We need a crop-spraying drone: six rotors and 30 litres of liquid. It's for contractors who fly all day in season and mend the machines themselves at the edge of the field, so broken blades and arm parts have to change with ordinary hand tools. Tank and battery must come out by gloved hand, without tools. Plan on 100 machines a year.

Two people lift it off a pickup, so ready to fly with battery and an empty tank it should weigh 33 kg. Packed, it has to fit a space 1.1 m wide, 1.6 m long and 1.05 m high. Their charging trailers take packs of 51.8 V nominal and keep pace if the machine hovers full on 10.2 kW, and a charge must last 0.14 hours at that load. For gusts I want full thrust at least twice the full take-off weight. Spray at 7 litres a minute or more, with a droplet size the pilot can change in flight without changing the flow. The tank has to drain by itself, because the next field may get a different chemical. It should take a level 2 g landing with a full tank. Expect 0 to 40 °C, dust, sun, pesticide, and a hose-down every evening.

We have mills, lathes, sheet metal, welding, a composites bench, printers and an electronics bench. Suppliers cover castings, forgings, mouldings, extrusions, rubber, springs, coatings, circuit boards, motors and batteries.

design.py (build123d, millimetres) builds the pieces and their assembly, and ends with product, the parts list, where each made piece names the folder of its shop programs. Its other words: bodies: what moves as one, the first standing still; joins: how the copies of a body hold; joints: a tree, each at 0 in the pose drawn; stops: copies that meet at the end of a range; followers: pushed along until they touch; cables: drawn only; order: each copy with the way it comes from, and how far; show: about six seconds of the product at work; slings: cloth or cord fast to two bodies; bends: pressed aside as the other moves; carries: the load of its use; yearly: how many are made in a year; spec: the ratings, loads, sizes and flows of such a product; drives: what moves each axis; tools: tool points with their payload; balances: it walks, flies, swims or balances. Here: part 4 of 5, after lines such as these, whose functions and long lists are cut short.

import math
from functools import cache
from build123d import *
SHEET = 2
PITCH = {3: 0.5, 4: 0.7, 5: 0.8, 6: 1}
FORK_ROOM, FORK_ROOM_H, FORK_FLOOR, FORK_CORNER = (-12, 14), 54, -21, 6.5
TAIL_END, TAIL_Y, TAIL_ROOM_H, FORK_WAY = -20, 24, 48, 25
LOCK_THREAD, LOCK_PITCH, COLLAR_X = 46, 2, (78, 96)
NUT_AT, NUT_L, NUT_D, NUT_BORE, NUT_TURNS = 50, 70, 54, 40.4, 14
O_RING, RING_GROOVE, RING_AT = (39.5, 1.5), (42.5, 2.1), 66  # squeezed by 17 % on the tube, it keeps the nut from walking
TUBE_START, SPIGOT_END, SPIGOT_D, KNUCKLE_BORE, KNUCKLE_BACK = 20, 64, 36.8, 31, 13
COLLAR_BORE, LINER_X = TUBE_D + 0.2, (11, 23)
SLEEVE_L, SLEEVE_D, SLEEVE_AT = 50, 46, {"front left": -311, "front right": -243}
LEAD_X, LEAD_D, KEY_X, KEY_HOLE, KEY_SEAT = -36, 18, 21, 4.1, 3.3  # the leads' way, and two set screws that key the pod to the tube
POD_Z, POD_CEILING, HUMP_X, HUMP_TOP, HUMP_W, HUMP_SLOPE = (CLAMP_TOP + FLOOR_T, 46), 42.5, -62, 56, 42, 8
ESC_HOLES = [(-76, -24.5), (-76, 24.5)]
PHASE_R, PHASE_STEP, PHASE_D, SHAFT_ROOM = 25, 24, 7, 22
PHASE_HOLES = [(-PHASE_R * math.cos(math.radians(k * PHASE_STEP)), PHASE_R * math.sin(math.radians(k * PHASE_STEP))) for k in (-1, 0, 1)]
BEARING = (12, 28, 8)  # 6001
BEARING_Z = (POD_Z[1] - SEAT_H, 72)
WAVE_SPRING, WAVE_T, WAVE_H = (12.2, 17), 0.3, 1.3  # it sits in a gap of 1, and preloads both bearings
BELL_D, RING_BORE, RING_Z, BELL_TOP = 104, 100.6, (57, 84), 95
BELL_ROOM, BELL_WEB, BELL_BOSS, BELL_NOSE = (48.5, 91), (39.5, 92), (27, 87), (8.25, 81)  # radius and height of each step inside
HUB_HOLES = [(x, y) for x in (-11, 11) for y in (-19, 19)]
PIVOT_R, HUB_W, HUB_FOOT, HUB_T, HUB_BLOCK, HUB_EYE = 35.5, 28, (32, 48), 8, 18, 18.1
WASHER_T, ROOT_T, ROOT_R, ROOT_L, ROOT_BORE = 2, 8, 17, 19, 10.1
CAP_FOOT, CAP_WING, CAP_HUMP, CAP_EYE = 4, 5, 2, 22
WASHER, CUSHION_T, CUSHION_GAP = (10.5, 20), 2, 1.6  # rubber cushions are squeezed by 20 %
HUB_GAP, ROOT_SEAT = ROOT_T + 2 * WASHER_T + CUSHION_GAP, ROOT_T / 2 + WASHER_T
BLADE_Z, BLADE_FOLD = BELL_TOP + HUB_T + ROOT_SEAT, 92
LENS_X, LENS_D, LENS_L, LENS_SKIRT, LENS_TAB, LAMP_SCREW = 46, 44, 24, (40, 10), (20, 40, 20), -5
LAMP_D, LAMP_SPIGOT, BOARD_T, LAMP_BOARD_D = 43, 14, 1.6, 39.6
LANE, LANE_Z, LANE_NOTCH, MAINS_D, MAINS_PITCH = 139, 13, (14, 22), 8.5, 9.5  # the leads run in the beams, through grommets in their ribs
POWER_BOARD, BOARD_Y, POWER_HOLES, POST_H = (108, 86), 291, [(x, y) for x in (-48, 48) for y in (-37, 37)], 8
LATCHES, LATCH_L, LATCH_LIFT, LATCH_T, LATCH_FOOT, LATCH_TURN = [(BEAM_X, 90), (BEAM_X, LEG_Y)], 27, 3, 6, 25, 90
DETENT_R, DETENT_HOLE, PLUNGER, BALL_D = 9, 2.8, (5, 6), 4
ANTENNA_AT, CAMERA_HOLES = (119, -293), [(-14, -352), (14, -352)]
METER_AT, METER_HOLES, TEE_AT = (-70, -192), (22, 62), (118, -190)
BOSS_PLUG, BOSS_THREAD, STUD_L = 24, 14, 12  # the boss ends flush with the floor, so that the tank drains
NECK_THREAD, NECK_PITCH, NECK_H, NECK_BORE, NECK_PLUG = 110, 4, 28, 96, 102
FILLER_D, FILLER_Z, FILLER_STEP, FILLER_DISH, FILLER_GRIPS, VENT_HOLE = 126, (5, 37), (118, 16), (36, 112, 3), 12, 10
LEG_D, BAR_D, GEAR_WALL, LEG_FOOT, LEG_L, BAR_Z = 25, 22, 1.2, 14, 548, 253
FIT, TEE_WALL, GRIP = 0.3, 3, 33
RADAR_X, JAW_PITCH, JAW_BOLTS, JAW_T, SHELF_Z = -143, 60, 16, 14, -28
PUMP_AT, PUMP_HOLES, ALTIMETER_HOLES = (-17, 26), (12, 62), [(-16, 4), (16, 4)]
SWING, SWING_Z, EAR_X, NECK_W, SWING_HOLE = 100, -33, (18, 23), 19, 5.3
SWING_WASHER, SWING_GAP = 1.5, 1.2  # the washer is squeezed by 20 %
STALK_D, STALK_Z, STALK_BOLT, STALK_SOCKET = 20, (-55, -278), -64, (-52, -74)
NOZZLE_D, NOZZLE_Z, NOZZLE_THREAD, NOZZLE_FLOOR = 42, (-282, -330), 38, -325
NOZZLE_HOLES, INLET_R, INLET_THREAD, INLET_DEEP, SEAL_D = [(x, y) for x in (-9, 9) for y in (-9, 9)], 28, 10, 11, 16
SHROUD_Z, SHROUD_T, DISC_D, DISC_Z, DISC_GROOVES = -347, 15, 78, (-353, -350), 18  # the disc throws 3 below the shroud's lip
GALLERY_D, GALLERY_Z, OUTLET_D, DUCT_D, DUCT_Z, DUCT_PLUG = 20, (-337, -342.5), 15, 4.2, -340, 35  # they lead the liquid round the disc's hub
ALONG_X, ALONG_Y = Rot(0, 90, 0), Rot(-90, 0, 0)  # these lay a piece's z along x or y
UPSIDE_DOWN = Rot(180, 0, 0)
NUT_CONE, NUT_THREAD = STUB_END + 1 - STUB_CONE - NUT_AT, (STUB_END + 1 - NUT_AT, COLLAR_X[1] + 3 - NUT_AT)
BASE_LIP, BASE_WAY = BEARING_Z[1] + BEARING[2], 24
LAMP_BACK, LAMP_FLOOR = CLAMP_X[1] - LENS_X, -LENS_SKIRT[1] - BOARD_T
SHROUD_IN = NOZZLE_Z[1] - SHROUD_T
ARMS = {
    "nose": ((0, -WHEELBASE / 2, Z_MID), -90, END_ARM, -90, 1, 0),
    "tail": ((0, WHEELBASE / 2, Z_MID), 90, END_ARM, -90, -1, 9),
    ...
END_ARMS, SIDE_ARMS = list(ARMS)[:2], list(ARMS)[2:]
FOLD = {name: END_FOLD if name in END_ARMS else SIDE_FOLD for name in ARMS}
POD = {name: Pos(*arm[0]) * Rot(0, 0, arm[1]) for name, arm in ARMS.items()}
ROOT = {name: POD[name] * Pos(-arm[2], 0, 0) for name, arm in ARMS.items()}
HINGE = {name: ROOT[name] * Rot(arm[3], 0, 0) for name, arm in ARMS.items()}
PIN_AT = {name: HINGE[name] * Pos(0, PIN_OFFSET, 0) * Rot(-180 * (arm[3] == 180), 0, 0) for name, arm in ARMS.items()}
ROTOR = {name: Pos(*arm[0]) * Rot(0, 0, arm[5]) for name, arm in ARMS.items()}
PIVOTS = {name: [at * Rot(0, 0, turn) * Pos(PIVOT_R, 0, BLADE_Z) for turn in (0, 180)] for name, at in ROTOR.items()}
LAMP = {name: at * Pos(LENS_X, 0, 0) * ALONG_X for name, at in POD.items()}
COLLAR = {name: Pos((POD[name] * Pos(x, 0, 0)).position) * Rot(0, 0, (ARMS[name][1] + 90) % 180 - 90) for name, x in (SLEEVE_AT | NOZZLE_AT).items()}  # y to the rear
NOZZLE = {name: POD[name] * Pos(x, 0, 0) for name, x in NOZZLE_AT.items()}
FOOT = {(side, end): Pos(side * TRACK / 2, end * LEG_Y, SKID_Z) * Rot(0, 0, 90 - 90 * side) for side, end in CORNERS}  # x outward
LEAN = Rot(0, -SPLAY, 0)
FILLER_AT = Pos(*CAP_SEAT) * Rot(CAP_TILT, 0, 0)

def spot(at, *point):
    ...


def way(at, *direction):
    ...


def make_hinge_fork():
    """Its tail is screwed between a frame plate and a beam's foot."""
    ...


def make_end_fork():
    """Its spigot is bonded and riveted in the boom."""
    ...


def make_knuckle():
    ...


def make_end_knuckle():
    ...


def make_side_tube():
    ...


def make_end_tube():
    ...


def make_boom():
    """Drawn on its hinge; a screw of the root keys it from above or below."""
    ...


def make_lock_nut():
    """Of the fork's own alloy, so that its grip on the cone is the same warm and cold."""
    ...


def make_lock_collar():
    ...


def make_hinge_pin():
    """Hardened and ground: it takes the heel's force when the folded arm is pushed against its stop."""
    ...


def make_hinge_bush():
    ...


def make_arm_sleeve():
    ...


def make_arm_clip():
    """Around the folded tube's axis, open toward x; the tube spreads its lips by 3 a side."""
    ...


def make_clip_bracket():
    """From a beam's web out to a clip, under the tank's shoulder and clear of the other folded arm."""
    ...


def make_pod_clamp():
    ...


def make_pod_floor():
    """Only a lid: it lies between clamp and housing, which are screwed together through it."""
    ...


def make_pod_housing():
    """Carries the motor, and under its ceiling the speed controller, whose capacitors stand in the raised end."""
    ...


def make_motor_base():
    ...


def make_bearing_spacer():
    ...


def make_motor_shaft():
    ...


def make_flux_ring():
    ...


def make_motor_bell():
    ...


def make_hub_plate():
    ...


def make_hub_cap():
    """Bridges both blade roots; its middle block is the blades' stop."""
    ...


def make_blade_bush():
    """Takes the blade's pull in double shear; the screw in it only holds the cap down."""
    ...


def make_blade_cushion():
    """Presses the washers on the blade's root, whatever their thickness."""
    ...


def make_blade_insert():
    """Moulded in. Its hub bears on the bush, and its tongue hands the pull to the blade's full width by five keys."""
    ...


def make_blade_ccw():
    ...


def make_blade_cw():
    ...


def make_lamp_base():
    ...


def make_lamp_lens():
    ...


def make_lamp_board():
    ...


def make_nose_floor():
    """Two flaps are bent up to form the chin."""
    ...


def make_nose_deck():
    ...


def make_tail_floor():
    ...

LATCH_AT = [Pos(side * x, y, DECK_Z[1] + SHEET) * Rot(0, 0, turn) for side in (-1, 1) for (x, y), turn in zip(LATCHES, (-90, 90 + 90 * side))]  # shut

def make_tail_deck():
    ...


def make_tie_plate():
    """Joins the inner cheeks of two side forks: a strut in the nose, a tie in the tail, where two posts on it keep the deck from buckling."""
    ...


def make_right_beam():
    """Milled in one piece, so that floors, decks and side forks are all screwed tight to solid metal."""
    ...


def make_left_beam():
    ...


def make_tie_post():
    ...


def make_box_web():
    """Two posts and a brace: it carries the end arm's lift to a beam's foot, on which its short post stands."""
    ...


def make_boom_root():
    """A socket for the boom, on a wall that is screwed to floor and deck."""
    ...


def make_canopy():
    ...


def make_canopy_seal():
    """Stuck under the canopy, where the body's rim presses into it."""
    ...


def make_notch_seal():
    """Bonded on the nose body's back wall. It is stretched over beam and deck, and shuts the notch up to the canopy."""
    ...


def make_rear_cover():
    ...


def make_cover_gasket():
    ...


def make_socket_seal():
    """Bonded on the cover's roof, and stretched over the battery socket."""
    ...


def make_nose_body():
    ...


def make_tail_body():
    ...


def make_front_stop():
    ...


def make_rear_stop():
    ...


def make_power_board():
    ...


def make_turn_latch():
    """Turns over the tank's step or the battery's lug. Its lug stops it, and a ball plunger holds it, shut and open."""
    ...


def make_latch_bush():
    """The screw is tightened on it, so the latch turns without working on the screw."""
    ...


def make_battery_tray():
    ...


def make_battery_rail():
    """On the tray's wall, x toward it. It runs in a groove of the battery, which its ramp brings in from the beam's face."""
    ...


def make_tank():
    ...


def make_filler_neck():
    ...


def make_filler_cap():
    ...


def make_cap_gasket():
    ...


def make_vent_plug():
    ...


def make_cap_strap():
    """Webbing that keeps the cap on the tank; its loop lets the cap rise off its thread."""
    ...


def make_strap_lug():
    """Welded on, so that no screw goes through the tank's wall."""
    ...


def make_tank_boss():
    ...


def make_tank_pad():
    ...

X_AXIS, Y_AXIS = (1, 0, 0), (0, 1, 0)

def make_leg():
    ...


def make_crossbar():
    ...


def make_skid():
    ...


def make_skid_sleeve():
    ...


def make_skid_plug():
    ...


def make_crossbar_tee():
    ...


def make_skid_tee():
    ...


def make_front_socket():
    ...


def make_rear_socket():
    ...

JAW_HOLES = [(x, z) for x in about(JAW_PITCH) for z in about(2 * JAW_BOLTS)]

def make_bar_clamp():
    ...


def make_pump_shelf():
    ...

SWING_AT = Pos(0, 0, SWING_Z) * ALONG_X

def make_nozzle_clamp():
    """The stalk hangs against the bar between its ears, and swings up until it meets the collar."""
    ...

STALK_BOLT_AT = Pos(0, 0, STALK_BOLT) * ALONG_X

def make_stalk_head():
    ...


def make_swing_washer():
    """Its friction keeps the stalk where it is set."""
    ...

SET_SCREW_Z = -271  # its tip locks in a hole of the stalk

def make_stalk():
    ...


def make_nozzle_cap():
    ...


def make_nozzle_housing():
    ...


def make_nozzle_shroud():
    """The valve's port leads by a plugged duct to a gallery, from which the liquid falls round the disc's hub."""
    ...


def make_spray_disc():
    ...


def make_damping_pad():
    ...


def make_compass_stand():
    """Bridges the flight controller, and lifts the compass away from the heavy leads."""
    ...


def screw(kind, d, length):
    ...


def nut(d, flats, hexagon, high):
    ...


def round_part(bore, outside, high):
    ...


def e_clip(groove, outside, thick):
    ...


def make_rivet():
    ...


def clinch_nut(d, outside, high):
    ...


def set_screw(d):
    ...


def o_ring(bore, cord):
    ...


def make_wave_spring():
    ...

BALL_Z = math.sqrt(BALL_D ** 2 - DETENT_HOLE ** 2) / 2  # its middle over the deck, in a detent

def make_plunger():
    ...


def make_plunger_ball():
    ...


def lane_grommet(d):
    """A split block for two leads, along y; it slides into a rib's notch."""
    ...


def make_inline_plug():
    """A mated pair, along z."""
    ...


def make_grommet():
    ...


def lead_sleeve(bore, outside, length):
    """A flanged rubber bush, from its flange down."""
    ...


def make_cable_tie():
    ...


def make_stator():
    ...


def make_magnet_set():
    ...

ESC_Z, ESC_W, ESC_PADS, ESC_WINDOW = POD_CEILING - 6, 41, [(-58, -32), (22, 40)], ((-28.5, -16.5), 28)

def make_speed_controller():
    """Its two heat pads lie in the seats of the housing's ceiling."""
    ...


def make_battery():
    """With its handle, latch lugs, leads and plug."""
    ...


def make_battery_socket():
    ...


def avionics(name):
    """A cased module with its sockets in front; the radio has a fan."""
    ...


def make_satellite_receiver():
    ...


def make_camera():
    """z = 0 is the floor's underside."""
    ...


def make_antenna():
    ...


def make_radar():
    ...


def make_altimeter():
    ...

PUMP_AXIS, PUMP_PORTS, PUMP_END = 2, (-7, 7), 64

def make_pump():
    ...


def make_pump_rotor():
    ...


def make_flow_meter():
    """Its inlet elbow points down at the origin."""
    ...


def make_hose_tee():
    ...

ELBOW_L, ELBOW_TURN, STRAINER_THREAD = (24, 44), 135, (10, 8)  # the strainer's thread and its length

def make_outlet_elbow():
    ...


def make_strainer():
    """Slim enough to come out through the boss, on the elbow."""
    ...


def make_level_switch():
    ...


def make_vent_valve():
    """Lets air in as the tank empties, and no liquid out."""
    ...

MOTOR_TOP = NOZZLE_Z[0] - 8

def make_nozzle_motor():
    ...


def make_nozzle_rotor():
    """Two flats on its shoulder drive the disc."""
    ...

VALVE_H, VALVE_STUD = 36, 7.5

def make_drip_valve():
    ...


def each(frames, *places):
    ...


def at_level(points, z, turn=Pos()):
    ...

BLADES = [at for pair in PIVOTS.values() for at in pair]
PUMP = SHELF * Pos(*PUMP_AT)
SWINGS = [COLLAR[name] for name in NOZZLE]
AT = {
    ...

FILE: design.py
    "Lead sleeve": each(POD, Pos(LEAD_X, 0, POD_Z[0])), "Phase sleeve": each(POD, *at_level(PHASE_HOLES, POD_CEILING, UPSIDE_DOWN)),
    "Pod key": each(POD, *[Pos(KEY_X, 0, 0) * Rot(turn, 0, 0) * Pos(0, 0, SPIGOT_D / 2 + 5.7) for turn in (-90, 90)]),
    "Bearing spacer": each(POD, Pos(0, 0, BEARING_Z[0] + BEARING[2])),
    "Lamp base": list(LAMP.values()), "Lamp lens": list(LAMP.values()), "Lamp board": each(LAMP, Pos(0, 0, LAMP_FLOOR)),
    "Lens screw": each(LAMP, *[Rot(0, 0, turn) * Pos(0, LAMP_D / 2, LAMP_SCREW) * ALONG_Y for turn in (0, 180)]),
    **{name: list(ROTOR.values()) for name in ("Motor shaft", "Motor bell", "Flux ring", "Magnet set")},
    "Shaft clip": each(ROTOR, Pos(0, 0, BEARING_Z[0] - 1.12)), "Wave spring": each(ROTOR, Pos(0, 0, (BASE_LIP + BELL_NOSE[1] - WAVE_H) / 2)),
    "Hub plate": each(ROTOR, Pos(0, 0, BELL_TOP)), "Hub cap": each(ROTOR, Pos(0, 0, BELL_TOP + HUB_T)),
    "Hub screw": each(ROTOR, *at_level(HUB_HOLES, BELL_TOP + HUB_T + CAP_FOOT)),
    "Blade bush": each(BLADES, Pos(0, 0, -ROOT_SEAT - HUB_T)), "Blade screw": each(BLADES, Pos(0, 0, HUB_GAP - ROOT_SEAT + CAP_WING)),
    "Blade washer": each(BLADES, Pos(0, 0, -ROOT_SEAT), Pos(0, 0, ROOT_T / 2)), "Blade cushion": each(BLADES, Pos(0, 0, ROOT_SEAT)),
    "Blade insert": BLADES,
    "Blade CCW": [at for name, pair in PIVOTS.items() if ARMS[name][4] > 0 for at in pair],
    "Blade CW": [at for name, pair in PIVOTS.items() if ARMS[name][4] < 0 for at in pair],
    "Nozzle clamp": SWINGS, "Stalk head": SWINGS,
    "Swing bolt": each(SWINGS, SWING_AT * Pos(0, 0, EAR_X[1])), "Swing nut": each(SWINGS, SWING_AT * UPSIDE_DOWN * Pos(0, 0, EAR_X[1])),
    "Swing washer": each(SWINGS, SWING_AT * Pos(0, 0, EAR_X[0] - SWING_WASHER), SWING_AT * Pos(0, 0, -EAR_X[0])),
    "Stalk": each(NOZZLE, Pos(0, 0, STALK_Z[1])),
    "Stalk bolt": each(NOZZLE, STALK_BOLT_AT * Pos(0, 0, GRIP / 2)), "Stalk nut": each(NOZZLE, STALK_BOLT_AT * UPSIDE_DOWN * Pos(0, 0, GRIP / 2)),
    **{name: list(NOZZLE.values()) for name in ("Nozzle cap", "Nozzle housing", "Nozzle shroud", "Nozzle motor", "Nozzle rotor", "Spray disc")},
    "Set screw": each(NOZZLE, Pos(STALK_D / 2 - GEAR_WALL - 0.5, 0, SET_SCREW_Z) * ALONG_X * Pos(0, 0, 6)),
    "Nozzle screw": each(NOZZLE, *at_level(NOZZLE_HOLES, SHROUD_IN, UPSIDE_DOWN)),
    "Shaft seal": each(NOZZLE, Pos(0, 0, NOZZLE_Z[1] - 4)), "Drip valve": each(NOZZLE, Pos(-INLET_R, 0, NOZZLE_Z[1])),
    "Duct plug": each(NOZZLE, Pos(-DUCT_PLUG - 6, 0, DUCT_Z) * ALONG_X * UPSIDE_DOWN), "Lead seal": each(NOZZLE, Pos(0, 0, STALK_Z[1])),
    "Disc nut": each(NOZZLE, Pos(0, 0, DISC_Z[0]) * UPSIDE_DOWN),
}

if __name__ == "__main__":
    assembly = Compound(children=[
        *[at * make_nose_floor() for at in AT["Nose floor"]],  # Nose floor
        *[at * make_nose_deck() for at in AT["Nose deck"]],  # Nose deck
        *[at * make_nose_body() for at in AT["Nose body"]],  # Nose body
        *[at * make_canopy() for at in AT["Canopy"]],  # Canopy
        *[at * make_canopy_seal() for at in AT["Canopy seal"]],  # Canopy seal
        *[at * make_notch_seal() for at in AT["Notch seal"]],  # Notch seal
        *[at * make_tail_floor() for at in AT["Tail floor"]],  # Tail floor
        *[at * make_tail_deck() for at in AT["Tail deck"]],  # Tail deck
        *[at * make_tail_body() for at in AT["Tail body"]],  # Tail body
        *[at * make_rear_cover() for at in AT["Rear cover"]],  # Rear cover
        *[at * make_cover_gasket() for at in AT["Cover gasket"]],  # Cover gasket
        *[at * make_socket_seal() for at in AT["Socket seal"]],  # Socket seal
        *[at * make_front_stop() for at in AT["Front stop"]],  # Front stop
        *[at * make_rear_stop() for at in AT["Rear stop"]],  # Rear stop
        *[at * screw("tapping", 2.9, 9.5) for at in AT["Stop screw"]],  # Stop screw
        *[at * make_tie_plate() for at in AT["Tie plate"]],  # Tie plate
        *[at * make_left_beam() for at in AT["Left beam"]],  # Left beam
        *[at * make_right_beam() for at in AT["Right beam"]],  # Right beam
        *[at * lane_grommet(3) for at in AT["Signal grommet"]],  # Signal grommet
        *[at * lane_grommet(MAINS_D) for at in AT["Mains grommet"]],  # Mains grommet
        *[at * make_clip_bracket() for at in AT["Clip bracket"]],  # Clip bracket
        *[at * screw("button", 4, 14) for at in AT["Bracket screw"]],  # Bracket screw
        *[at * nut(4, 7, 3.2, 5) for at in AT["Bracket nut"]],  # Bracket nut
        *[at * make_arm_clip() for at in AT["Arm clip"]],  # Arm clip
        *[at * screw("tapping", 2.9, 9.5) for at in AT["Clip screw"]],  # Clip screw
        *[at * make_box_web() for at in AT["Box web"]],  # Box web
        *[at * make_tie_post() for at in AT["Tie post"]],  # Tie post
        *[at * screw("button", 5, 12) for at in AT["Deck screw"]],  # Deck screw
        *[at * screw("button", 5, 12) for at in AT["Floor screw"]],  # Floor screw
        *[at * screw("button", 5, 12) for at in AT["Post screw"]],  # Post screw
        *[at * screw("cap", 5, 20) for at in AT["Socket screw"]],  # Socket screw
        *[at * make_boom_root() for at in AT["Boom root"]],  # Boom root
        *[at * screw("button", 5, 16) for at in AT["Boom screw"]],  # Boom screw
        *[at * screw("button", 5, 45) for at in AT["Foot screw"]],  # Foot screw
        *[at * screw("button", 5, 10) for at in AT["Fork screw"]],  # Fork screw
        *[at * screw("button", 5, 12) for at in AT["Tie screw"]],  # Tie screw
        *[at * screw("tapping", 2.9, 9.5) for at in AT["Canopy screw"]],  # Canopy screw
        *[at * screw("button", 3, 12) for at in AT["Cover screw"]],  # Cover screw
        *[at * clinch_nut(3, 6.3, 1.5) for at in AT["Cover nut"]],  # Cover nut
        *[at * round_part(3, 4.2, POST_H) for at in AT["Board post"]],  # Board post
        *[at * make_power_board() for at in AT["Power board"]],  # Power board
        *[at * screw("button", 3, 8) for at in AT["Board screw"]],  # Board screw
        *[at * make_grommet() for at in AT["Grommet"]],  # Grommet
        *[at * make_damping_pad() for at in AT["Damping pad"]],  # Damping pad
        *[at * avionics("Flight controller") for at in AT["Flight controller"]],  # Flight controller
        *[at * avionics("Radio unit") for at in AT["Radio unit"]],  # Radio unit
        *[at * avionics("CAN hub") for at in AT["CAN hub"]],  # CAN hub

        *[at * avionics("Power module") for at in AT["Power module"]],  # Power module
        *[at * make_compass_stand() for at in AT["Compass stand"]],  # Compass stand
        *[at * screw("button", 3, 8) for at in AT["Stand screw"]],  # Stand screw
        *[at * clinch_nut(3, 6.3, 1.5) for at in AT["Stand nut"]],  # Stand nut
        *[at * make_satellite_receiver() for at in AT["Satellite receiver"]],  # Satellite receiver
        *[at * make_camera() for at in AT["Camera"]],  # Camera
        *[at * make_flow_meter() for at in AT["Flow meter"]],  # Flow meter
        *[at * make_hose_tee() for at in AT["Hose tee"]],  # Hose tee
        *[at * screw("button", 4, 8) for at in AT["Unit screw"]],  # Unit screw
        *[at * make_antenna() for at in AT["Antenna"]],  # Antenna
        *[at * nut(6, 10, 3.2, 3.2) for at in AT["Antenna nut"]],  # Antenna nut
        *[at * make_battery() for at in AT["Battery"]],  # Battery
        *[at * make_battery_tray() for at in AT["Battery tray"]],  # Battery tray
        *[at * make_battery_rail() for at in AT["Battery rail"]],  # Battery rail
        *[at * screw("tapping", 2.9, 9.5) for at in AT["Rail screw"]],  # Rail screw
        *[at * make_battery_socket() for at in AT["Battery socket"]],  # Battery socket
        *[at * screw("button", 3, 8) for at in AT["Battery socket screw"]],  # Battery socket screw
        *[at * clinch_nut(3, 6.3, 1.5) for at in AT["Battery socket nut"]],  # Battery socket nut
        *[at * make_turn_latch() for at in AT["Turn latch"]],  # Turn latch
        *[at * screw("button", 4, 20) for at in AT["Latch screw"]],  # Latch screw
        *[at * make_latch_bush() for at in AT["Latch bush"]],  # Latch bush
        *[at * make_plunger() for at in AT["Plunger"]],  # Plunger
        *[at * make_plunger_ball() for at in AT["Plunger ball"]],  # Plunger ball
        *[at * make_tank() for at in AT["Tank"]],  # Tank
        *[at * make_tank_pad() for at in AT["Tank pad"]],  # Tank pad
        *[at * make_tank_boss() for at in AT["Tank boss"]],  # Tank boss
        *[at * make_outlet_elbow() for at in AT["Outlet elbow"]],  # Outlet elbow
        *[at * make_strainer() for at in AT["Strainer"]],  # Strainer
        *[at * make_level_switch() for at in AT["Level switch"]],  # Level switch
        *[at * make_filler_neck() for at in AT["Filler neck"]],  # Filler neck
        *[at * make_filler_cap() for at in AT["Filler cap"]],  # Filler cap
        *[at * make_cap_gasket() for at in AT["Cap gasket"]],  # Cap gasket
        *[at * make_vent_plug() for at in AT["Vent plug"]],  # Vent plug
        *[at * make_cap_strap() for at in AT["Cap strap"]],  # Cap strap
        *[at * make_vent_valve() for at in AT["Vent valve"]],  # Vent valve
        *[at * make_strap_lug() for at in AT["Strap lug"]],  # Strap lug
        *[at * screw("tapping", 2.2, 6.5) for at in AT["Strap screw"]],  # Strap screw
        *[at * make_front_socket() for at in AT["Front socket"]],  # Front socket
        *[at * make_rear_socket() for at in AT["Rear socket"]],  # Rear socket
        *[at * make_leg() for at in AT["Leg"]],  # Leg
        *[at * make_crossbar_tee() for at in AT["Crossbar tee"]],  # Crossbar tee
        *[at * make_skid_tee() for at in AT["Skid tee"]],  # Skid tee
        *[at * make_crossbar() for at in AT["Crossbar"]],  # Crossbar
        *[at * make_skid() for at in AT["Skid"]],  # Skid
        *[at * make_skid_sleeve() for at in AT["Skid sleeve"]],  # Skid sleeve
        *[at * make_skid_plug() for at in AT["Skid plug"]],  # Skid plug
        *[at * screw("cap", 4, 40) for at in AT["Gear bolt"]],  # Gear bolt
        *[at * nut(4, 7, 3.2, 5) for at in AT["Gear nut"]],  # Gear nut
        *[at * make_pump_shelf() for at in AT["Pump shelf"]],  # Pump shelf
        *[at * make_radar() for at in AT["Radar"]],  # Radar
        *[at * make_altimeter() for at in AT["Altimeter"]],  # Altimeter
        *[at * make_pump() for at in AT["Pump"]],  # Pump
        *[at * make_pump_rotor() for at in AT["Pump rotor"]],  # Pump rotor
        *[at * make_bar_clamp() for at in AT["Bar clamp"]],  # Bar clamp
        *[at * screw("button", 4, 40) for at in AT["Jaw screw"]],  # Jaw screw
        *[at * screw("button", 4, 8) for at in AT["Altimeter screw"]],  # Altimeter screw
        *[at * screw("button", 4, 8) for at in AT["Pump screw"]],  # Pump screw
        *[at * make_hinge_fork() for at in AT["Hinge fork"]],  # Hinge fork
        *[at * make_knuckle() for at in AT["Knuckle"]],  # Knuckle
        *[at * make_side_tube() for at in AT["Side tube"]],  # Side tube
        *[at * make_boom() for at in AT["Boom"]],  # Boom
        *[at * make_rivet() for at in AT["Boom rivet"]],  # Boom rivet
        *[at * make_end_fork() for at in AT["End fork"]],  # End fork
        *[at * make_end_knuckle() for at in AT["End knuckle"]],  # End knuckle
        *[at * make_end_tube() for at in AT["End tube"]],  # End tube
        *[at * lead_sleeve(22, FORK_WAY, FORK_ROOM[0] - TAIL_END) for at in AT["Fork sleeve"]],  # Fork sleeve
        *[at * round_part(28, KNUCKLE_BORE, LINER_X[1] - LINER_X[0]) for at in AT["Knuckle liner"]],  # Knuckle liner
        *[at * make_rivet() for at in AT["Tube rivet"]],  # Tube rivet
        *[at * make_hinge_bush() for at in AT["Hinge bush"]],  # Hinge bush
        *[at * make_hinge_pin() for at in AT["Hinge pin"]],  # Hinge pin
        *[at * e_clip(6, 12, 0.7) for at in AT["Pin clip"]],  # Pin clip
        *[at * make_lock_collar() for at in AT["Lock collar"]],  # Lock collar
        *[at * make_lock_nut() for at in AT["Lock nut"]],  # Lock nut
        *[at * o_ring(*O_RING) for at in AT["Nut ring"]],  # Nut ring
        *[at * make_arm_sleeve() for at in AT["Arm sleeve"]],  # Arm sleeve
        *[at * screw("cap", 3, 16) for at in AT["Collar screw"]],  # Collar screw
        *[at * nut(3, 5.5, 2.4, 4) for at in AT["Collar nut"]],  # Collar nut
        *[at * make_cable_tie() for at in AT["Cable tie"]],  # Cable tie
        *[at * make_inline_plug() for at in AT["Inline plug"]],  # Inline plug
        *[at * make_pod_clamp() for at in AT["Pod clamp"]],  # Pod clamp
        *[at * make_pod_housing() for at in AT["Pod housing"]],  # Pod housing
        *[at * make_speed_controller() for at in AT["Speed controller"]],  # Speed controller
        *[at * make_motor_base() for at in AT["Motor base"]],  # Motor base
        *[at * make_stator() for at in AT["Stator"]],  # Stator
        *[at * screw("cap", 4, 16) for at in AT["Pinch screw"]],  # Pinch screw
        *[at * set_screw(4) for at in AT["Pod key"]],  # Pod key
        *[at * make_pod_floor() for at in AT["Pod floor"]],  # Pod floor
        *[at * screw("cap", 4, 14) for at in AT["Clamp screw"]],  # Clamp screw
        *[at * screw("button", 4, 8) for at in AT["Pod screw"]],  # Pod screw
        *[at * screw("button", 3, 8) for at in AT["Controller screw"]],  # Controller screw
        *[at * screw("button", 4, 12) for at in AT["Motor screw"]],  # Motor screw
        *[at * round_part(17.2, *BEARING[1:]) for at in AT["Bearing outer ring"]],  # Bearing outer ring
        *[at * round_part(BEARING[0], 17.1, BEARING[2]) for at in AT["Bearing inner ring"]],  # Bearing inner ring
        *[at * make_bearing_spacer() for at in AT["Bearing spacer"]],  # Bearing spacer
        *[at * lead_sleeve(LEAD_D - 1.6, LEAD_D, 8) for at in AT["Lead sleeve"]],  # Lead sleeve
        *[at * lead_sleeve(4.5, PHASE_D, 14) for at in AT["Phase sleeve"]],  # Phase sleeve
        *[at * make_lamp_base() for at in AT["Lamp base"]],  # Lamp base
        *[at * make_lamp_lens() for at in AT["Lamp lens"]],  # Lamp lens
        *[at * make_lamp_board() for at in AT["Lamp board"]],  # Lamp board
        *[at * screw("tapping", 2.2, 6.5) for at in AT["Lens screw"]],  # Lens screw
        *[at * make_motor_shaft() for at in AT["Motor shaft"]],  # Motor shaft
        *[at * make_motor_bell() for at in AT["Motor bell"]],  # Motor bell
        *[at * make_flux_ring() for at in AT["Flux ring"]],  # Flux ring
        *[at * make_magnet_set() for at in AT["Magnet set"]],  # Magnet set
        *[at * e_clip(9, 18.5, 1.1) for at in AT["Shaft clip"]],  # Shaft clip
        *[at * make_wave_spring() for at in AT["Wave spring"]],  # Wave spring
        *[at * make_hub_plate() for at in AT["Hub plate"]],  # Hub plate
        *[at * make_hub_cap() for at in AT["Hub cap"]],  # Hub cap
        *[at * screw("cap", 4, 20) for at in AT["Hub screw"]],  # Hub screw
        *[at * make_blade_bush() for at in AT["Blade bush"]],  # Blade bush
        *[at * screw("cap", 6, 12) for at in AT["Blade screw"]],  # Blade screw
        *[at * round_part(*WASHER, WASHER_T) for at in AT["Blade washer"]],  # Blade washer
        *[at * make_blade_cushion() for at in AT["Blade cushion"]],  # Blade cushion
        *[at * make_blade_insert() for at in AT["Blade insert"]],  # Blade insert
        *[at * make_blade_ccw() for at in AT["Blade CCW"]],  # Blade CCW
        *[at * make_blade_cw() for at in AT["Blade CW"]],  # Blade CW
        *[at * make_nozzle_clamp() for at in AT["Nozzle clamp"]],  # Nozzle clamp
        *[at * make_stalk_head() for at in AT["Stalk head"]],  # Stalk head
        *[at * screw("cap", 5, 55) for at in AT["Swing bolt"]],  # Swing bolt
        *[at * nut(5, 8, 4.7, 6.2) for at in AT["Swing nut"]],  # Swing nut
        *[at * make_swing_washer() for at in AT["Swing washer"]],  # Swing washer
        *[at * make_stalk() for at in AT["Stalk"]],  # Stalk
        *[at * screw("cap", 4, 40) for at in AT["Stalk bolt"]],  # Stalk bolt
        *[at * nut(4, 7, 3.2, 5) for at in AT["Stalk nut"]],  # Stalk nut
        *[at * make_nozzle_cap() for at in AT["Nozzle cap"]],  # Nozzle cap
        *[at * make_nozzle_housing() for at in AT["Nozzle housing"]],  # Nozzle housing
        *[at * make_nozzle_shroud() for at in AT["Nozzle shroud"]],  # Nozzle shroud
        *[at * make_nozzle_motor() for at in AT["Nozzle motor"]],  # Nozzle motor
        *[at * make_nozzle_rotor() for at in AT["Nozzle rotor"]],  # Nozzle rotor
        *[at * make_spray_disc() for at in AT["Spray disc"]],  # Spray disc
        *[at * set_screw(4) for at in AT["Set screw"]],  # Set screw
        *[at * screw("button", 3, 25) for at in AT["Nozzle screw"]],  # Nozzle screw
        *[at * round_part(8, 14, 4) for at in AT["Shaft seal"]],  # Shaft seal
        *[at * round_part(4.5, SEAL_D + 1.5, -11) for at in AT["Lead seal"]],  # Lead seal
        *[at * make_drip_valve() for at in AT["Drip valve"]],  # Drip valve
        *[at * set_screw(5) for at in AT["Duct plug"]],  # Duct plug
        *[at * nut(5, 8, 4.7, 6.2) for at in AT["Disc nut"]],  # Disc nut
    ])

# ---- The product

def copies(name, part=0, parts=1):
    """The names of a piece's copies, or of one of so many equal shares of them."""
    count = len(AT[name]) // parts
    return [f"{name}-{k + 1}" for k in range(part * count, (part + 1) * count)]


def share(names, part, parts):
    return [copy for name in names for copy in copies(name, part, parts)]


def in_end(end, *names):
    """The copies that stand in the nose (-1) or the tail (1)."""
    return [copy for name in names for copy, at in zip(copies(name), AT[name]) if end * at.position.Y > 0]


def on_side(side, *names):
    return [copy for name in names for copy, at in zip(copies(name), AT[name]) if side * (at * Pos(1, 0, 0)).position.X > 0]


def put(names, direction=None, travel=40):
    """Steps that bring copies in from a direction, or each along its own z; those that come the same way go together."""
    groups = {}
    for copy in names:
        name, _, number = copy.rpartition("-")
        groups.setdefault(direction or way(AT[name][int(number) - 1], 0, 0, 1), []).append(copy)
    return [{"put": group, "from": list(towards), "travel": travel} for towards, group in groups.items()]


def group(name, first, steps, direction, travel):
    return [{"group": name, "steps": [{"put": first}, *steps]}, {"put": ["@" + name], "from": list(direction), "travel": travel}]


def thread(male, d, pitch, start, stop):
    return {"male": male, "d": d, "pitch": pitch, "from": list(start), "to": list(stop)}


def made(name, material, finish, **more):
    return {name: {"folder": name.lower().replace(" ", "_"), "material": material, "finish": finish, **more}}


def unit(name, bought, finish, grams, **more):
    return {name: {"bought": bought, "finish": finish, "grams": grams, **more}}


ALU, ALU_STRONG, ALU_SHEET, STAINLESS, PIN_STEEL, ACETAL = "aluminium 6061-T6", "aluminium 7075-T6", "aluminium 5052-H32", "stainless steel 303", "stainless steel 420", "acetal (POM)"
ANODISED, CARBON = "#17181a anodised", "#2b2c30 plastic"
BLACK, PLASTIC, ORANGE, RUBBER = "#17181a paint", "#1b1c1e plastic", "#e8780f plastic", "black rubber"
MOTOR = "frameless brushless motor 9620, 100 rpm/V, 14S, 4800 W"
PUMP_UNIT = "brushless motor with diaphragm pump head and PWM controller, 8 l/min, 14S, 70 W"
NOZZLE_UNIT = "sealed brushless motor 3635 with PWM controller, 14S, 360 W"
PLUNGER_UNIT = "spring ball plunger 5 x 6, smooth, stainless, 6 to 12 N"
UP, DOWN = (0, 0, 1), (0, 0, -1)

pieces = {}
for names, material, finish in (
    (("Nose deck", "Tail floor", "Tail deck", "Tie plate", "Left beam", "Right beam", "Box web", "Tie post", "Boom root", "Leg", "Crossbar", "Skid", "Stalk", "Hinge fork", "End fork", "Knuckle",
      "End knuckle", "Pod floor", "Pod housing", "Motor base", "Motor bell", "Hub plate", "Hub cap", "Lamp base", "Front socket", "Rear socket"), ALU, ANODISED),
    (("Bearing spacer",), ALU, "aluminium"), (("Blade insert",), ALU_STRONG, ANODISED), (("Pod clamp",), "aluminium 6063-T6", ANODISED), (("Nose floor", "Battery tray", "Pump shelf"), ALU_SHEET, ANODISED),
    (("Nose body", "Tail body"), "ASA", PLASTIC), (("Front stop", "Rear stop", "Clip bracket", "Compass stand", "Turn latch", "Crossbar tee", "Skid tee", "Bar clamp",
                                                   "Battery rail", "Arm sleeve", "Nozzle clamp", "Stalk head"), "PA12", PLASTIC),
    (("Canopy", "Rear cover"), "ASA", ORANGE), (("Skid plug",), "ABS", PLASTIC), (("Hinge bush", "Vent plug", "Nozzle shroud", "Spray disc"), ACETAL, PLASTIC),
    (("Hinge pin",), PIN_STEEL, "stainless steel"), (("Motor shaft", "Blade bush", "Latch bush"), STAINLESS, "stainless steel"), (("Flux ring",), "mild steel S235", BLACK), (("Blade CCW", "Blade CW"), "PA6-GF30", "#38393c plastic"),
    (("Tank",), "HDPE", "#d9d8de plastic"), (("Tank boss", "Strap lug"), "HDPE", PLASTIC), (("Lamp lens",), "PC", "#3cf5c0 plastic"), (("Skid sleeve", "Damping pad", "Cap gasket", "Cover gasket"), "foam", "#242527 rubber"),
    (("Tank pad", "Socket seal", "Notch seal", "Swing washer", "Blade cushion"), "rubber EPDM", RUBBER), (("Power board", "Lamp board"), "FR4", "#1d5a35 plastic"),
):
    for name in names:
        pieces |= made(name, material, finish)
pieces |= made("Cap strap", "fabric", "black fabric")
pieces |= made("Lock collar", ALU, ANODISED, threads=[thread(True, LOCK_THREAD, LOCK_PITCH, (0, 0, COLLAR_X[1]), (0, 0, COLLAR_X[0]))])
pieces |= made("Lock nut", ALU, ANODISED, threads=[thread(False, LOCK_THREAD, LOCK_PITCH, (0, 0, NUT_THREAD[0]), (0, 0, NUT_THREAD[1]))])
pieces |= made("Filler neck", "HDPE", "#d9d8de plastic", threads=[thread(True, NECK_THREAD, NECK_PITCH, (0, 0, NECK_H), (0, 0, 11))])
pieces |= made("Filler cap", "HDPE", PLASTIC, threads=[thread(False, NECK_THREAD, NECK_PITCH, (0, 0, FILLER_Z[0]), (0, 0, NECK_H))])
pieces |= made("Nozzle cap", ALU, ANODISED, threads=[thread(True, NOZZLE_THREAD, 1, (0, 0, MOTOR_TOP), (0, 0, NOZZLE_Z[0] - 2))])
pieces |= made("Nozzle housing", ALU, "aluminium", threads=[thread(False, NOZZLE_THREAD, 1, (0, 0, NOZZLE_Z[0]), (0, 0, MOTOR_TOP))])
# Screws in tapped holes and clinch nuts, and the thin nuts, are locked with threadlocker, which is not listed
# The 6001 bearings are ordered as 6001-2RS, with lipped seals
for bought, names in {
    "ISO7380 M5x10": ("Fork screw",), "ISO7380 M5x12": ("Deck screw", "Floor screw", "Post screw", "Tie screw"), "ISO7380 M5x16": ("Boom screw",), "ISO7380 M5x45": ("Foot screw",), "ISO4762 M5x20": ("Socket screw",),
    "ISO4762 M5x55": ("Swing bolt",), "ISO4762 M6x12": ("Blade screw",), "ISO4762 M4x40": ("Gear bolt", "Stalk bolt"), "ISO4762 M4x20": ("Hub screw",), "ISO4762 M4x16": ("Pinch screw",),
    "ISO7380 M4x8": ("Unit screw", "Altimeter screw", "Pump screw", "Pod screw"), "ISO4762 M4x14": ("Clamp screw",), "ISO7380 M4x12": ("Motor screw",), "ISO7380 M4x14": ("Bracket screw",), "ISO7380 M4x20": ("Latch screw",),
    "ISO7380 M4x40": ("Jaw screw",), "ISO7380 M3x8": ("Board screw", "Battery socket screw", "Stand screw", "Controller screw"), "ISO7380 M3x12": ("Cover screw",), "ISO7380 M3x25": ("Nozzle screw",),
    "ISO4762 M3x16": ("Collar screw",), "ISO4026 M4x6": ("Set screw", "Pod key"), "ISO4026 M5x6": ("Duct plug",),
    "TAPPING 2.9x9.5": ("Canopy screw", "Rail screw", "Stop screw", "Clip screw"), "TAPPING 2.2x6.5": ("Lens screw", "Strap screw"),
    "ISO10511 M3": ("Collar nut",), "CLINCH M3": ("Cover nut", "Battery socket nut", "Stand nut"), "ISO10511 M4": ("Gear nut", "Stalk nut", "Bracket nut"), "ISO7040 M5": ("Swing nut", "Disc nut"), "ISO4035 M6": ("Antenna nut",),
    "NYLON M10": ("Blade washer",), "DIN6799 6": ("Pin clip",), "DIN6799 9": ("Shaft clip",), "RIVET 4x5": ("Tube rivet", "Boom rivet"), "STANDOFF M3x8": ("Board post",),
    "ORING 39.5x1.5": ("Nut ring",), "BEARING 6001": ("Bearing outer ring", "Bearing inner ring"),
}.items():
    pieces |= {name: {"bought": bought} | ({"material": "stainless steel 304", "finish": "stainless steel"} if bought.startswith(("ISO", "TAPPING")) else {}) for name in names}
pieces |= unit("Stator", MOTOR, "copper", 430) | unit("Magnet set", MOTOR, "nickel", 80)
for name, grams in (("Side tube", 229), ("End tube", 148), ("Boom", 52)):
    pieces |= unit(name, f"carbon fibre tube 40 x 37, ground outside, cut and drilled for the {name.lower()}", CARBON, grams, material="carbon fibre")
pieces |= unit("Arm clip", "spring clip for 40 mm tube, plastic coated", PLASTIC, 15, material="spring steel", flexible=True)
pieces |= unit("Wave spring", "wave spring washer 12.2 x 17 x 0.3, 1.5 high when free", "stainless steel", 0.3, material="stainless spring steel 301", flexible=True)
pieces |= unit("Plunger", PLUNGER_UNIT, "stainless steel", 0.5) | unit("Plunger ball", PLUNGER_UNIT, "stainless steel", 0.3)
pieces |= unit("Canopy seal", "self-adhesive closed-cell EPDM foam tape 9 x 3", "#242527 rubber", 5, material="foam")
pieces |= unit("Inline plug", "sealed inline plug and socket, 4 poles, 10 A", PLASTIC, 9)
pieces |= unit("Speed controller", "potted FOC speed controller 14S, 80 A, 120 A peak, opto-isolated PWM input, with 12 V lamp output", "#1d5a35 plastic", 105,
               threads=[thread(False, 3, PITCH[3], (x, y, POD_CEILING), (x, y, ESC_Z)) for x, y in ESC_HOLES])
pieces |= unit("Battery", "lithium battery pack in a hard plastic case, 14S 51.8 V 28 Ah 25C, with protection board, thermistor and 300 A anti-spark plug", PLASTIC, 9500)
pieces |= unit("Battery socket", "sealed anti-spark panel socket, 300 A, 700 A for 10 s", PLASTIC, 70)
pieces |= unit("Flight controller", "flight controller for spraying, with gyroscopes, barometer, 9 PWM outputs, battery voltage, flow and level inputs, 5 V 3 W", BLACK, 87)
pieces |= unit("Radio unit", "radio and video link 2.4 GHz with fan, 12 V 8 W, and pilot's remote with guarded stop switch", BLACK, 75) | unit("CAN hub", "CAN bus hub, a cased circuit board with 4 ports and terminators, 12 V 1 W", BLACK, 45)
pieces |= unit("Power module", "DC-DC converter module with battery voltage sensing, 14S to 12 V 5 A and 5 V 3 A", BLACK, 45) | unit("Satellite receiver", "GNSS receiver with compass, 5 V", "white plastic", 45)
pieces |= unit("Camera", "pilot's camera with two lamps, 12 V 10 W", PLASTIC, 110, threads=[thread(False, 4, PITCH[4], (x, y, 0), (x, y, -8)) for x, y in CAMERA_HOLES])
pieces |= unit("Antenna", "rod antenna 2.4 GHz with bulkhead stud", PLASTIC, 16, threads=[thread(True, 6, PITCH[6], (0, 0, 10), (0, 0, 0))])
pieces |= unit("Radar", "obstacle radar 24 GHz, 12 V 2 W", PLASTIC, 110, threads=[thread(False, 4, PITCH[4], (x, -JAW_T - SHEET, z), (x, -JAW_T - SHEET - 11.5, z)) for x, z in JAW_HOLES])
pieces |= unit("Altimeter", "height radar 24 GHz, 12 V 2 W", PLASTIC, 80, threads=[thread(False, 4, PITCH[4], (x, y, SHELF_Z), (x, y, SHELF_Z - 8)) for x, y in ALTIMETER_HOLES])
pieces |= unit("Pump", PUMP_UNIT, PLASTIC, 320, threads=[thread(False, 4, PITCH[4], (0, y, SHELF_Z + SHEET), (0, y, SHELF_Z + SHEET + 8)) for y in PUMP_HOLES])
pieces |= unit("Pump rotor", PUMP_UNIT, BLACK, 65)
pieces |= unit("Flow meter", "turbine flow meter 0.5 to 10 l/min with push fittings, pulse output, 5 V", PLASTIC, 55, threads=[thread(False, 4, PITCH[4], (x, 0, 0), (x, 0, -7.5)) for x in METER_HOLES])
pieces |= unit("Hose tee", "push-fit tee 12-8-8 with mounting boss", "#3a3428 plastic", 35, threads=[thread(False, 4, PITCH[4], (0, 0, 0), (0, 0, -7.5))])
pieces |= unit("Outlet elbow", "push-fit swivel elbow M14x1.5 with O-ring and full-bore hand valve, for 12 mm hose", PLASTIC, 40,
               threads=[thread(True, BOSS_THREAD, 1.5, (0, 0, -STUD_L), (0, 0, 0)), thread(False, STRAINER_THREAD[0], 1, (0, 0, -STUD_L), (0, 0, STRAINER_THREAD[1] + 2 - STUD_L))])
pieces |= unit("Strainer", "finger strainer M10x1, 50 mesh", "blue plastic", 6, threads=[thread(True, STRAINER_THREAD[0], 1, (0, 0, -STRAINER_THREAD[1]), (0, 0, 0))])
pieces |= unit("Level switch", "optical level switch M14x1.5 with O-ring and plug, 5 V", PLASTIC, 18, threads=[thread(True, BOSS_THREAD, 1.5, (0, 0, -STUD_L), (0, 0, 0))])
pieces |= unit("Vent valve", "duckbill valve 6.8 x 13 FKM", RUBBER, 0.4, material="rubber FKM")
pieces |= unit("Nozzle motor", NOZZLE_UNIT, BLACK, 105, threads=[thread(False, 3, PITCH[3], (x, y, NOZZLE_FLOOR), (x, y, NOZZLE_FLOOR + 7)) for x, y in NOZZLE_HOLES])
pieces |= unit("Nozzle rotor", NOZZLE_UNIT, "stainless steel", 40, threads=[thread(True, 5, PITCH[5], (0, 0, DISC_Z[0] - 8), (0, 0, DISC_Z[0] + 3))])
pieces |= unit("Drip valve", "anti-drip valve M10x1 with push fitting for 8 mm hose", "nickel", 18, threads=[thread(True, INLET_THREAD, 1, (0, 0, -VALVE_STUD), (0, 0, 0))])
pieces |= unit("Shaft seal", "shaft seal 8 x 14 x 4 FKM", RUBBER, 1, material="rubber FKM") | unit("Grommet", "rubber grommet 16 x 12", RUBBER, 1.5, material="rubber EPDM")
for name, size, grams in (("Lead sleeve", "18 x 16.4 x 8", 0.6), ("Phase sleeve", "7 x 4.5 x 14", 0.5), ("Lead seal", "17.5 x 4.5 x 11, slit", 2.5), ("Fork sleeve", "25 x 22 x 8", 1.3),
                          ("Knuckle liner", "31 x 28 x 12", 1.9), ("Mains grommet", "14 x 22, split, for two 8.5 leads", 1.6), ("Signal grommet", "14 x 22, split, for two 3 leads", 2.2)):
    pieces |= unit(name, f"rubber cable grommet {size}", RUBBER, grams, material="rubber EPDM")
pieces |= unit("Cable tie", "cable tie 200 x 4.8", PLASTIC, 1.2, material="PA6", flexible=True)

bodies, joints, stops, joins, drives, order, bends, followers = {"frame": []}, [], [], [], [], [], [], []

# Frame: the nose box, the tail box, and the beams between them
order += [{"put": ["Nose floor-1"]}, *put(copies("Board post", 0, 2), DOWN), *put(copies("Grommet", 0, 2), UP), *put(["Power board-1"]), *put(copies("Board screw", 0, 2))]
order += [*put(in_end(-1, "Hinge fork"), UP, 80), *put(in_end(-1, "Fork screw")), *put(copies("Fork sleeve")[2:4], travel=12)]
order += [*put(["Camera-1", "Flow meter-1", "Hose tee-1", *copies("Antenna")], DOWN, 50), *put(copies("Unit screw") + copies("Antenna nut"), travel=80), *put(["Tie plate-1"])]
order += [*put(in_end(-1, "Tie screw")), *put(["Nose body-1"], UP, 120), *put(in_end(-1, "Box web") + ["Boom root-1"], UP, 240), *put(in_end(-1, "Floor screw"))]
for k, (side, beam, grommets) in enumerate(((-1, "Left beam-1", "Signal grommet"), (1, "Right beam-1", "Mains grommet"))):
    out, inward = (side, 0, 0), (-side, 0, 0)
    steps = [*put([*copies(grommets), f"Front stop-{k + 1}", f"Rear stop-{k + 1}"], inward), *put(on_side(side, "Stop screw")), *put(on_side(side, "Clip bracket"), out)]
    steps += [*put(on_side(side, "Bracket screw")), *put(on_side(side, "Bracket nut")), *put(on_side(side, "Arm clip"), out), *put(on_side(side, "Clip screw"))]
    order += group(beam.lower()[:-2], [beam], steps, UP, 240)
    joins += [[copy, beam, "press"] for copy in copies(grommets)]
order += [*group("nose deck", ["Nose deck-1"], put(copies("Stand nut")), UP, 150), *put(in_end(-1, "Deck screw", "Foot screw"), travel=55), *put(copies("Notch seal"), UP, 90)]
joins += [[copy, "Nose body-1", "glue"] for copy in copies("Notch seal")]
order += group("tail floor", ["Tail floor-1"], [*put(copies("Board post", 1, 2), DOWN), *put(copies("Grommet", 1, 2), UP), *put(["Power board-2"]), *put(copies("Board screw", 1, 2))], DOWN, 60)
order += [*put(["Tail body-1"], UP, 120), *put(in_end(1, "Box web") + ["Boom root-2"], UP, 120), *put(in_end(1, "Floor screw"))]
steps = [*put(in_end(1, "Hinge fork") + copies("Tie post"), UP, 80), *put(in_end(1, "Tie screw") + copies("Post screw", 0, 2)), *put(copies("Fork sleeve")[4:], travel=12)]
order += [*group("rear forks", ["Tie plate-2"], steps, UP, 90), *put(in_end(1, "Foot screw"), travel=55)]
order += group("tail deck", ["Tail deck-1"], [*put(copies("Cover nut") + copies("Battery socket nut")), *put(["Battery socket-1"]), *put(copies("Battery socket screw"))], UP, 60)
order += put(in_end(1, "Deck screw", "Fork screw") + copies("Post screw", 1, 2))
for k, name in enumerate(END_ARMS):
    fork, boom = f"End fork-{k + 1}", f"Boom-{k + 1}"
    steps = [*put([f"Fork sleeve-{k + 1}"], travel=60), *put([boom], way(POD[name], -1, 0, 0), 60), *put(copies("Boom rivet", k, 2), travel=10)]
    order += [*group(f"{name} boom", [fork], steps, way(POD[name], 1, 0, 0), 80), *put([f"Boom screw-{k + 1}"])]
    joins += [[fork, boom, "glue"], [boom, f"Boom root-{k + 1}", "glue"]]
order += [*put(["Damping pad-1", "Radio unit-1", "CAN hub-1", "Power module-1"], UP, 140), *put(["Flight controller-1"], UP, 140)]
order += [*put(["Compass stand-1"], UP, 140), *put(copies("Stand screw")), *put(["Satellite receiver-1"])]
joins += [[sleeve, fork, "press"] for sleeve, fork in zip(copies("Fork sleeve"), copies("End fork") + copies("Hinge fork"))] + [[copy, "Nose deck-1", "press"] for copy in copies("Stand nut")]
joins += [[post, "Nose floor-1" if k < 4 else "Tail floor-1", "press"] for k, post in enumerate(copies("Board post"))]
# The modules sit on double-sided foam tape, and peel off for a change
joins += [[f"{name}-1", "Nose deck-1", "glue"] for name in ("Damping pad", "Radio unit", "CAN hub", "Power module")]
joins += [["Flight controller-1", "Damping pad-1", "glue"], ["Satellite receiver-1", "Compass stand-1", "glue"]]

# Landing gear: two A-frames, then the skids through their feet
order += group("tray", ["Battery tray-1"], [*put(copies("Battery rail"), UP, 120), *put(copies("Rail screw"))], DOWN, 60)
for k, end in enumerate(("Front", "Rear")):
    steps = [] if k else put(copies("Bar clamp"), (-1, 0, 0), 130)
    for n in (2 * k, 2 * k + 1):
        foot = list(FOOT.values())[n]
        along = way(foot * LEAN, 0, 0, 1)
        steps += [*put([f"Crossbar tee-{n + 1}"], way(foot, 1, 0, 0)), *put([f"Leg-{n + 1}"], along, 280), *put([f"{end} socket-{n % 2 + 1}"], along, 60)]
        steps += put([f"Skid tee-{n + 1}"], way(foot * LEAN, 0, 0, -1), 60)
        numbers = (3 * n + 1, 3 * n + 2, 13 + 2 * n, 14 + 2 * n)
        steps += [*put([f"Gear bolt-{i}" for i in numbers], travel=50), *put([f"Gear nut-{i}" for i in numbers])]
    order += [*group(f"{end.lower()} legs", [f"Crossbar-{k + 1}"], steps, DOWN, 60), *put(copies("Socket screw", k, 2), travel=22)]
order += [*put(copies("Skid"), (0, -1, 0), 560), *put(copies("Gear bolt")[2:12:3], travel=50), *put(copies("Gear nut")[2:12:3]), *put(copies("Skid sleeve"), travel=200), *put(copies("Skid plug"))]
joins += [[plug, f"Skid-{n % 2 + 1}", "glue"] for n, plug in enumerate(copies("Skid plug"))] + [[foam, f"Skid-{n % 2 + 1}", "glue"] for n, foam in enumerate(copies("Skid sleeve"))]
order += group("pump shelf", ["Pump shelf-1"], [*put(["Altimeter-1"], DOWN), *put(copies("Altimeter screw"))], (0, -1, 0), 130)
order += [*put(["Radar-1"], (0, -1, 0)), *put(copies("Jaw screw"), travel=45), *put(["Pump-1", "Pump rotor-1"], (0, 1, 0), 100), *put(copies("Pump screw")), *put(["Inline plug-3"], (-1, 0, 0))]
joins += [[copy, "Crossbar-1", "clamp"] for copy in copies("Bar clamp")]
bodies["pump rotor"] = ["Pump rotor-1"]
joints += [{"name": "pump", "type": "hinge", "on": "frame", "moves": "pump rotor", "at": spot(PUMP, 0, PUMP_END, PUMP_AXIS), "axis": Y_AXIS}]
drives += [{"joint": "pump", "by": ["Pump-1", "Pump rotor-1"], "rated": 0.2, "peak": 0.4, "speed": 18000}]

# Arms, pods and propellers
for k, (name, (motor, heading, length, _, sense, _)) in enumerate(ARMS.items()):
    def own(*names):
        return share(names, k, len(ARMS))

    def one(piece):
        return f"{piece}-{k + 1}"

    arm, out, inward, opening = f"{name} arm", way(POD[name], 1, 0, 0), way(POD[name], -1, 0, 0), way(HINGE[name], 0, 1, 0)
    kinds = ("End tube", "End fork", "End knuckle") if name in END_ARMS else ("Side tube", "Hinge fork", "Knuckle")
    pipe, fork, heel = (f"{kind}-{k + 1 if name in END_ARMS else k - 1}" for kind in kinds)
    hand = [n for n in ARMS if ARMS[n][4] == sense].index(name)
    blades, washers = copies("Blade CCW" if sense > 0 else "Blade CW", hand, 3), own("Blade washer")
    outer, inner, bushes, inserts = own("Bearing outer ring"), own("Bearing inner ring"), own("Hinge bush"), own("Blade insert")
    clip, bolts, ties = [], [], []
    if name in COLLAR:
        n = list(COLLAR).index(name)
        clip, bolts = [f"Arm sleeve-{n + 1}" if name in SLEEVE_AT else f"Nozzle clamp-{n - 1}"], [copies("Collar screw", n, 4), copies("Collar nut", n, 4)]
        ties = copies("Cable tie", n - 2, 2) if name in NOZZLE else []
    bodies[arm] = [pipe, heel, *outer, *clip, *ties, *sum(bolts, []),
                   *own("Knuckle liner", "Tube rivet", "Lock collar", "Hinge bush", "Pod clamp", "Pinch screw", "Pod key", "Pod floor", "Clamp screw", "Speed controller", "Controller screw", "Pod housing",
                        "Pod screw", "Motor base", "Motor screw", "Stator", "Bearing spacer", "Lead sleeve", "Phase sleeve", "Lamp base", "Lamp board", "Lamp lens", "Lens screw")]
    bodies[f"{name} nut"] = own("Lock nut", "Nut ring")
    bodies[f"{name} rotor"] = inner + washers + own("Motor shaft", "Shaft clip", "Wave spring", "Motor bell", "Flux ring", "Magnet set", "Hub plate", "Hub cap", "Hub screw", "Blade bush", "Blade cushion", "Blade screw")
    # Folded, a side arm snaps into the clip at the other end of its beam, and an end arm hangs against its stop.
    holder = [f"Arm clip-{k % 4 + 1}", pipe] if name in SIDE_ARMS else [one("Lock nut"), fork]
    bends += [holder] * (name in SIDE_ARMS)
    joints += [{"name": f"{name} fold", "type": "hinge", "on": "frame", "moves": arm, "at": spot(PIN_AT[name], 0, 0), "axis": way(HINGE[name], 0, 0, 1), "range": [0, FOLD[name]], "holds_by": holder},
               {"name": f"{name} lock", "type": "screw", "on": arm, "moves": f"{name} nut", "at": spot(ROOT[name], NUT_AT, 0), "axis": out, "pitch": LOCK_PITCH, "range": [0, 360 * NUT_TURNS], "comes_out": True,
                "holds_by": [one("Nut ring"), pipe]},
               {"name": f"{name} rotor", "type": "hinge", "on": arm, "moves": f"{name} rotor", "at": spot(POD[name], 0, 0, BEARING_Z[1]), "axis": (0, 0, sense)}]
    stops += [{"joint": f"{name} fold", "at": 0, "between": [pipe, fork]}, {"joint": f"{name} fold", "at": FOLD[name], "between": [heel, fork]},
              {"joint": f"{name} lock", "at": 0, "between": [one("Lock nut"), fork]}]
    drives += [{"joint": f"{name} rotor", "by": [one("Stator"), one("Magnet set")], "rated": 5, "peak": 11, "speed": 25200}]
    for n, copy in enumerate(blades):
        joint = f"{name} blade {n + 1}"
        bodies[joint] = [copy, inserts[n]]
        joins += [[copy, inserts[n], "overmould"]]
        joints += [{"name": joint, "type": "hinge", "on": f"{name} rotor", "moves": joint, "at": spot(PIVOTS[name][n], 0, 0), "axis": UP, "range": [-BLADE_FOLD, BLADE_FOLD], "holds_by": [washers[2 * n + 1], copy]}]
        stops += [{"joint": joint, "at": angle, "between": [copy, one("Hub cap")]} for angle in (-BLADE_FOLD, BLADE_FOLD)]
    joins += [[one("Pin clip"), one("Hinge pin"), "snap"], [one("Shaft clip"), one("Motor shaft"), "snap"], [one("Lock collar"), pipe, "glue"]]
    joins += [[heel, pipe, "glue"], [one("Knuckle liner"), heel, "press"], [one("Pod clamp"), pipe, "clamp"],
              [one("Stator"), one("Motor base"), "glue"], [one("Flux ring"), one("Motor bell"), "glue"], [one("Magnet set"), one("Flux ring"), "glue"], [one("Motor shaft"), one("Motor bell"), "press"]]
    joins += [[one("Lamp board"), one("Lamp base"), "glue"], [one("Speed controller"), one("Pod housing"), "glue"]]  # heat-conducting tape, which peels off for a change
    joins += [[bush, heel, "press"] for bush in bushes] + [[bush, one("Hub plate"), "press"] for bush in own("Blade bush")]
    joins += [[copy, one("Motor base"), "press"] for copy in outer] + [[copy, one("Motor shaft"), "press"] for copy in inner]  # push fits with retaining compound, which sets under the wave spring's load
    joins += [[copy, pipe, "clamp"] for copy in clip + ties] + [[one("Lead sleeve"), one("Pod clamp"), "press"]] + [[copy, one("Motor base"), "press"] for copy in own("Phase sleeve")]

    order += group(f"{name} tube", [heel], [*put(bushes), *put(own("Knuckle liner"), out, 60), *put([pipe], out, 60), *put(own("Tube rivet"), travel=10)], opening, 70)
    order += put(own("Lock collar"), out, length)
    order += [*put(own("Hinge pin"), travel=75), *put(own("Pin clip"), way(PIN_AT[name], 1, 0, 0), 14)]
    order += group(f"{name} nut", own("Lock nut"), put(own("Nut ring"), out, 10), out, length)
    order += [step for copy in ties[::-1] + clip for step in put([copy], out, length)] + [step for batch in bolts for step in put(batch)]
    bell = group(f"{name} bell", own("Motor bell"), [*put(own("Motor shaft"), UP, 60), *put(own("Flux ring"), DOWN, 50), *put(own("Magnet set"), DOWN, 50)], UP, 60)
    # The shaft goes through the upper bearing while a tube can still back its inner ring; the lower one follows under a tool that bears on both of its rings.
    motor_steps = [*put([outer[1], inner[1]], DOWN), *put(own("Stator"), UP), *put(own("Wave spring")), *bell, *put(own("Bearing spacer"), DOWN), *put([outer[0], inner[0]], DOWN),
                   *put(own("Shaft clip"), way(ROTOR[name], -1, 0, 0), 40), *put(own("Pod housing"), DOWN), *put(own("Motor screw")), *put(own("Phase sleeve")),
                   *put(own("Speed controller"), DOWN), *put(own("Controller screw"))]
    order += [*put(own("Pod clamp"), out, 130), *put(own("Pinch screw"))]
    order += [*put(own("Pod floor")), *put(own("Lead sleeve")), *group(f"{name} motor", own("Motor base"), motor_steps, UP, 50), *put(own("Clamp screw", "Pod screw"), travel=70)]
    order += group(f"{name} lamp", own("Lamp base"), [*put(own("Lamp board")), *put(own("Lamp lens")), *put(own("Lens screw"))], out, 40) + put(own("Pod key"))
    order += group(f"{name} hub", own("Hub plate"), put(own("Blade bush"), DOWN), UP, 40)
    moulded = [step for n, copy in enumerate(blades) for step in group(f"{name} blade {n + 1}", [inserts[n]], put([copy]), UP, 40)]
    order += [*put(washers[::2]), *moulded, *put(washers[1::2]), *put(own("Blade cushion")), *put(own("Hub cap")), *put(own("Hub screw", "Blade screw"))]

# Nozzles
for k, name in enumerate(NOZZLE):
    def own(*names):
        return share(names, k, len(NOZZLE))

    side, stalk = name.split()[1], f"{name.split()[1]} stalk"
    bodies[f"{name} arm"] += [*own("Swing bolt", "Swing nut", "Swing washer"), f"Inline plug-{k + 1}"]
    bodies[stalk] = own("Stalk head", "Stalk", "Stalk bolt", "Stalk nut", "Nozzle cap", "Set screw", "Nozzle housing", "Nozzle motor", "Nozzle shroud", "Nozzle screw", "Shaft seal", "Lead seal", "Drip valve", "Duct plug")
    bodies[f"{side} disc"] = own("Nozzle rotor", "Spray disc", "Disc nut")
    joints += [{"name": f"{side} swing", "type": "hinge", "on": f"{name} arm", "moves": stalk, "at": spot(COLLAR[name], 0, 0, SWING_Z), "axis": way(COLLAR[name], 1, 0, 0), "range": [0, SWING],
                "holds_by": [own("Swing washer")[0], *own("Stalk head")]},
               {"name": f"{side} disc", "type": "hinge", "on": stalk, "moves": f"{side} disc", "at": spot(NOZZLE[name], 0, 0, NOZZLE_FLOOR), "axis": UP}]
    stops += [{"joint": f"{side} swing", "at": angle, "between": own("Stalk head", "Nozzle clamp")} for angle in (0, SWING)]
    drives += [{"joint": f"{side} disc", "by": own("Nozzle motor", "Nozzle rotor"), "rated": 0.18, "peak": 0.36, "speed": 96000}]  # 4 l/min at full speed take 0.17
    joins += [[*own("Shaft seal", "Nozzle shroud"), "press"], [*own("Lead seal", "Nozzle cap"), "press"], [*own("Nozzle cap", "Stalk"), "glue"]]
    shroud = group(f"{side} shroud", own("Nozzle shroud"), [*put(own("Shaft seal", "Drip valve")), *put(own("Duct plug"))], DOWN, 80)
    steps = [*put(own("Nozzle motor", "Nozzle rotor"), UP, 80), *shroud, *put(own("Nozzle screw")),
             *put(own("Spray disc"), DOWN), *put(own("Disc nut")), *put(own("Nozzle cap")), *put(own("Lead seal")), *put(own("Stalk")), *put(own("Set screw")), *put(own("Stalk head")), *put(own("Stalk bolt"), travel=50), *put(own("Stalk nut"))]
    order += [*group(f"{side} nozzle", own("Nozzle housing"), steps, DOWN, 40), *put(own("Swing washer"), way(COLLAR[name], 0, 1, 0)), *put(own("Swing bolt"), travel=60), *put(own("Swing nut"), travel=12)]
    order += put([f"Inline plug-{k + 1}"], DOWN)

# Tank, covers and battery
CAP_AXIS = way(FILLER_AT, 0, 0, 1)
tank_steps = [*put(["Filler neck-1", "Strap lug-1"]), *put(copies("Tank boss")), *put(["Level switch-1"]), *group("outlet", ["Outlet elbow-1"], put(["Strainer-1"]), DOWN, 100)]
order += [*put(copies("Tank pad")), *group("tank", ["Tank-1"], tank_steps, UP, 580)]
order += group("cap", ["Filler cap-1"], put(["Cap gasket-1"], way(FILLER_AT, 0, 0, -1)), CAP_AXIS, 40)
order += [*put(["Cap strap-1"]), *put(["Vent plug-1"]), *put(["Vent valve-1"]), *put(copies("Strap screw"))]
order += [*put(["Cover gasket-1"], UP, 160), *group("cover", ["Rear cover-1"], put(["Socket seal-1"]), UP, 160), *group("canopy", ["Canopy-1"], put(["Canopy seal-1"], DOWN, 160), UP, 160)]
order += [*put(copies("Canopy screw") + copies("Cover screw")), *put(["Battery-1"], UP, 400)]
for k, side in enumerate((-1, -1, 1, 1)):
    latch, plunger, ball, bush, bolt = (f"{name}-{k + 1}" for name in ("Turn latch", "Plunger", "Plunger ball", "Latch bush", "Latch screw"))
    order += [{"group": f"latch {k + 1}", "steps": [{"put": [latch]}, *put([plunger, ball], DOWN, 10), *put([bush], travel=15)]}]
    order += [{"put": [what], "path": [[0, 0, rise], [side * 120, 0, 0]]} for what, rise in ((f"@latch {k + 1}", 12), (bolt, 30))]
    name = f"{'left' if side < 0 else 'right'} {'battery' if k % 2 else 'tank'} latch"
    bodies[name], bodies[f"{name} ball"] = [latch, plunger], [ball]
    joints += [{"name": name, "type": "hinge", "on": "frame", "moves": name, "at": spot(LATCH_AT[k], 0, 0), "axis": UP, "range": [0, LATCH_TURN], "holds_by": [ball, "Tail deck-1"]},
               {"name": f"{name} ball", "type": "slide", "on": name, "moves": f"{name} ball", "at": spot(LATCH_AT[k], DETENT_R, 0, BALL_Z), "axis": UP, "range": [0, 0.8]}]
    stops += [{"joint": name, "at": angle, "between": [latch, "Tail deck-1"]} for angle in (0, LATCH_TURN)]
    followers += [{"joint": f"{name} ball", "between": [ball, "Tail deck-1"], "toward": -1}]
    joins += [[plunger, latch, "glue"]]
joins += [[copy, "Tail deck-1", "press"] for copy in copies("Cover nut") + copies("Battery socket nut")] + [["Socket seal-1", "Rear cover-1", "glue"], ["Canopy seal-1", "Canopy-1", "glue"]]
joins += [[copy, "Tank-1", "weld"] for copy in ("Filler neck-1", "Strap lug-1", *copies("Tank boss"))] + [["Vent plug-1", "Filler cap-1", "snap"], ["Vent valve-1", "Vent plug-1", "press"]]
joins += [[pad, beam, "glue"] for pad, beam in zip(copies("Tank pad"), ("Right beam-1", "Left beam-1"))]
joins += [["Tank-1", pad, "rests"] for pad in copies("Tank pad")]  # it lifts out once its latches are turned, its valve is shut, and its hose and plug are pulled
bodies["cap"], bodies["battery"] = ["Filler cap-1", "Cap gasket-1", "Vent plug-1", "Vent valve-1"], ["Battery-1"]
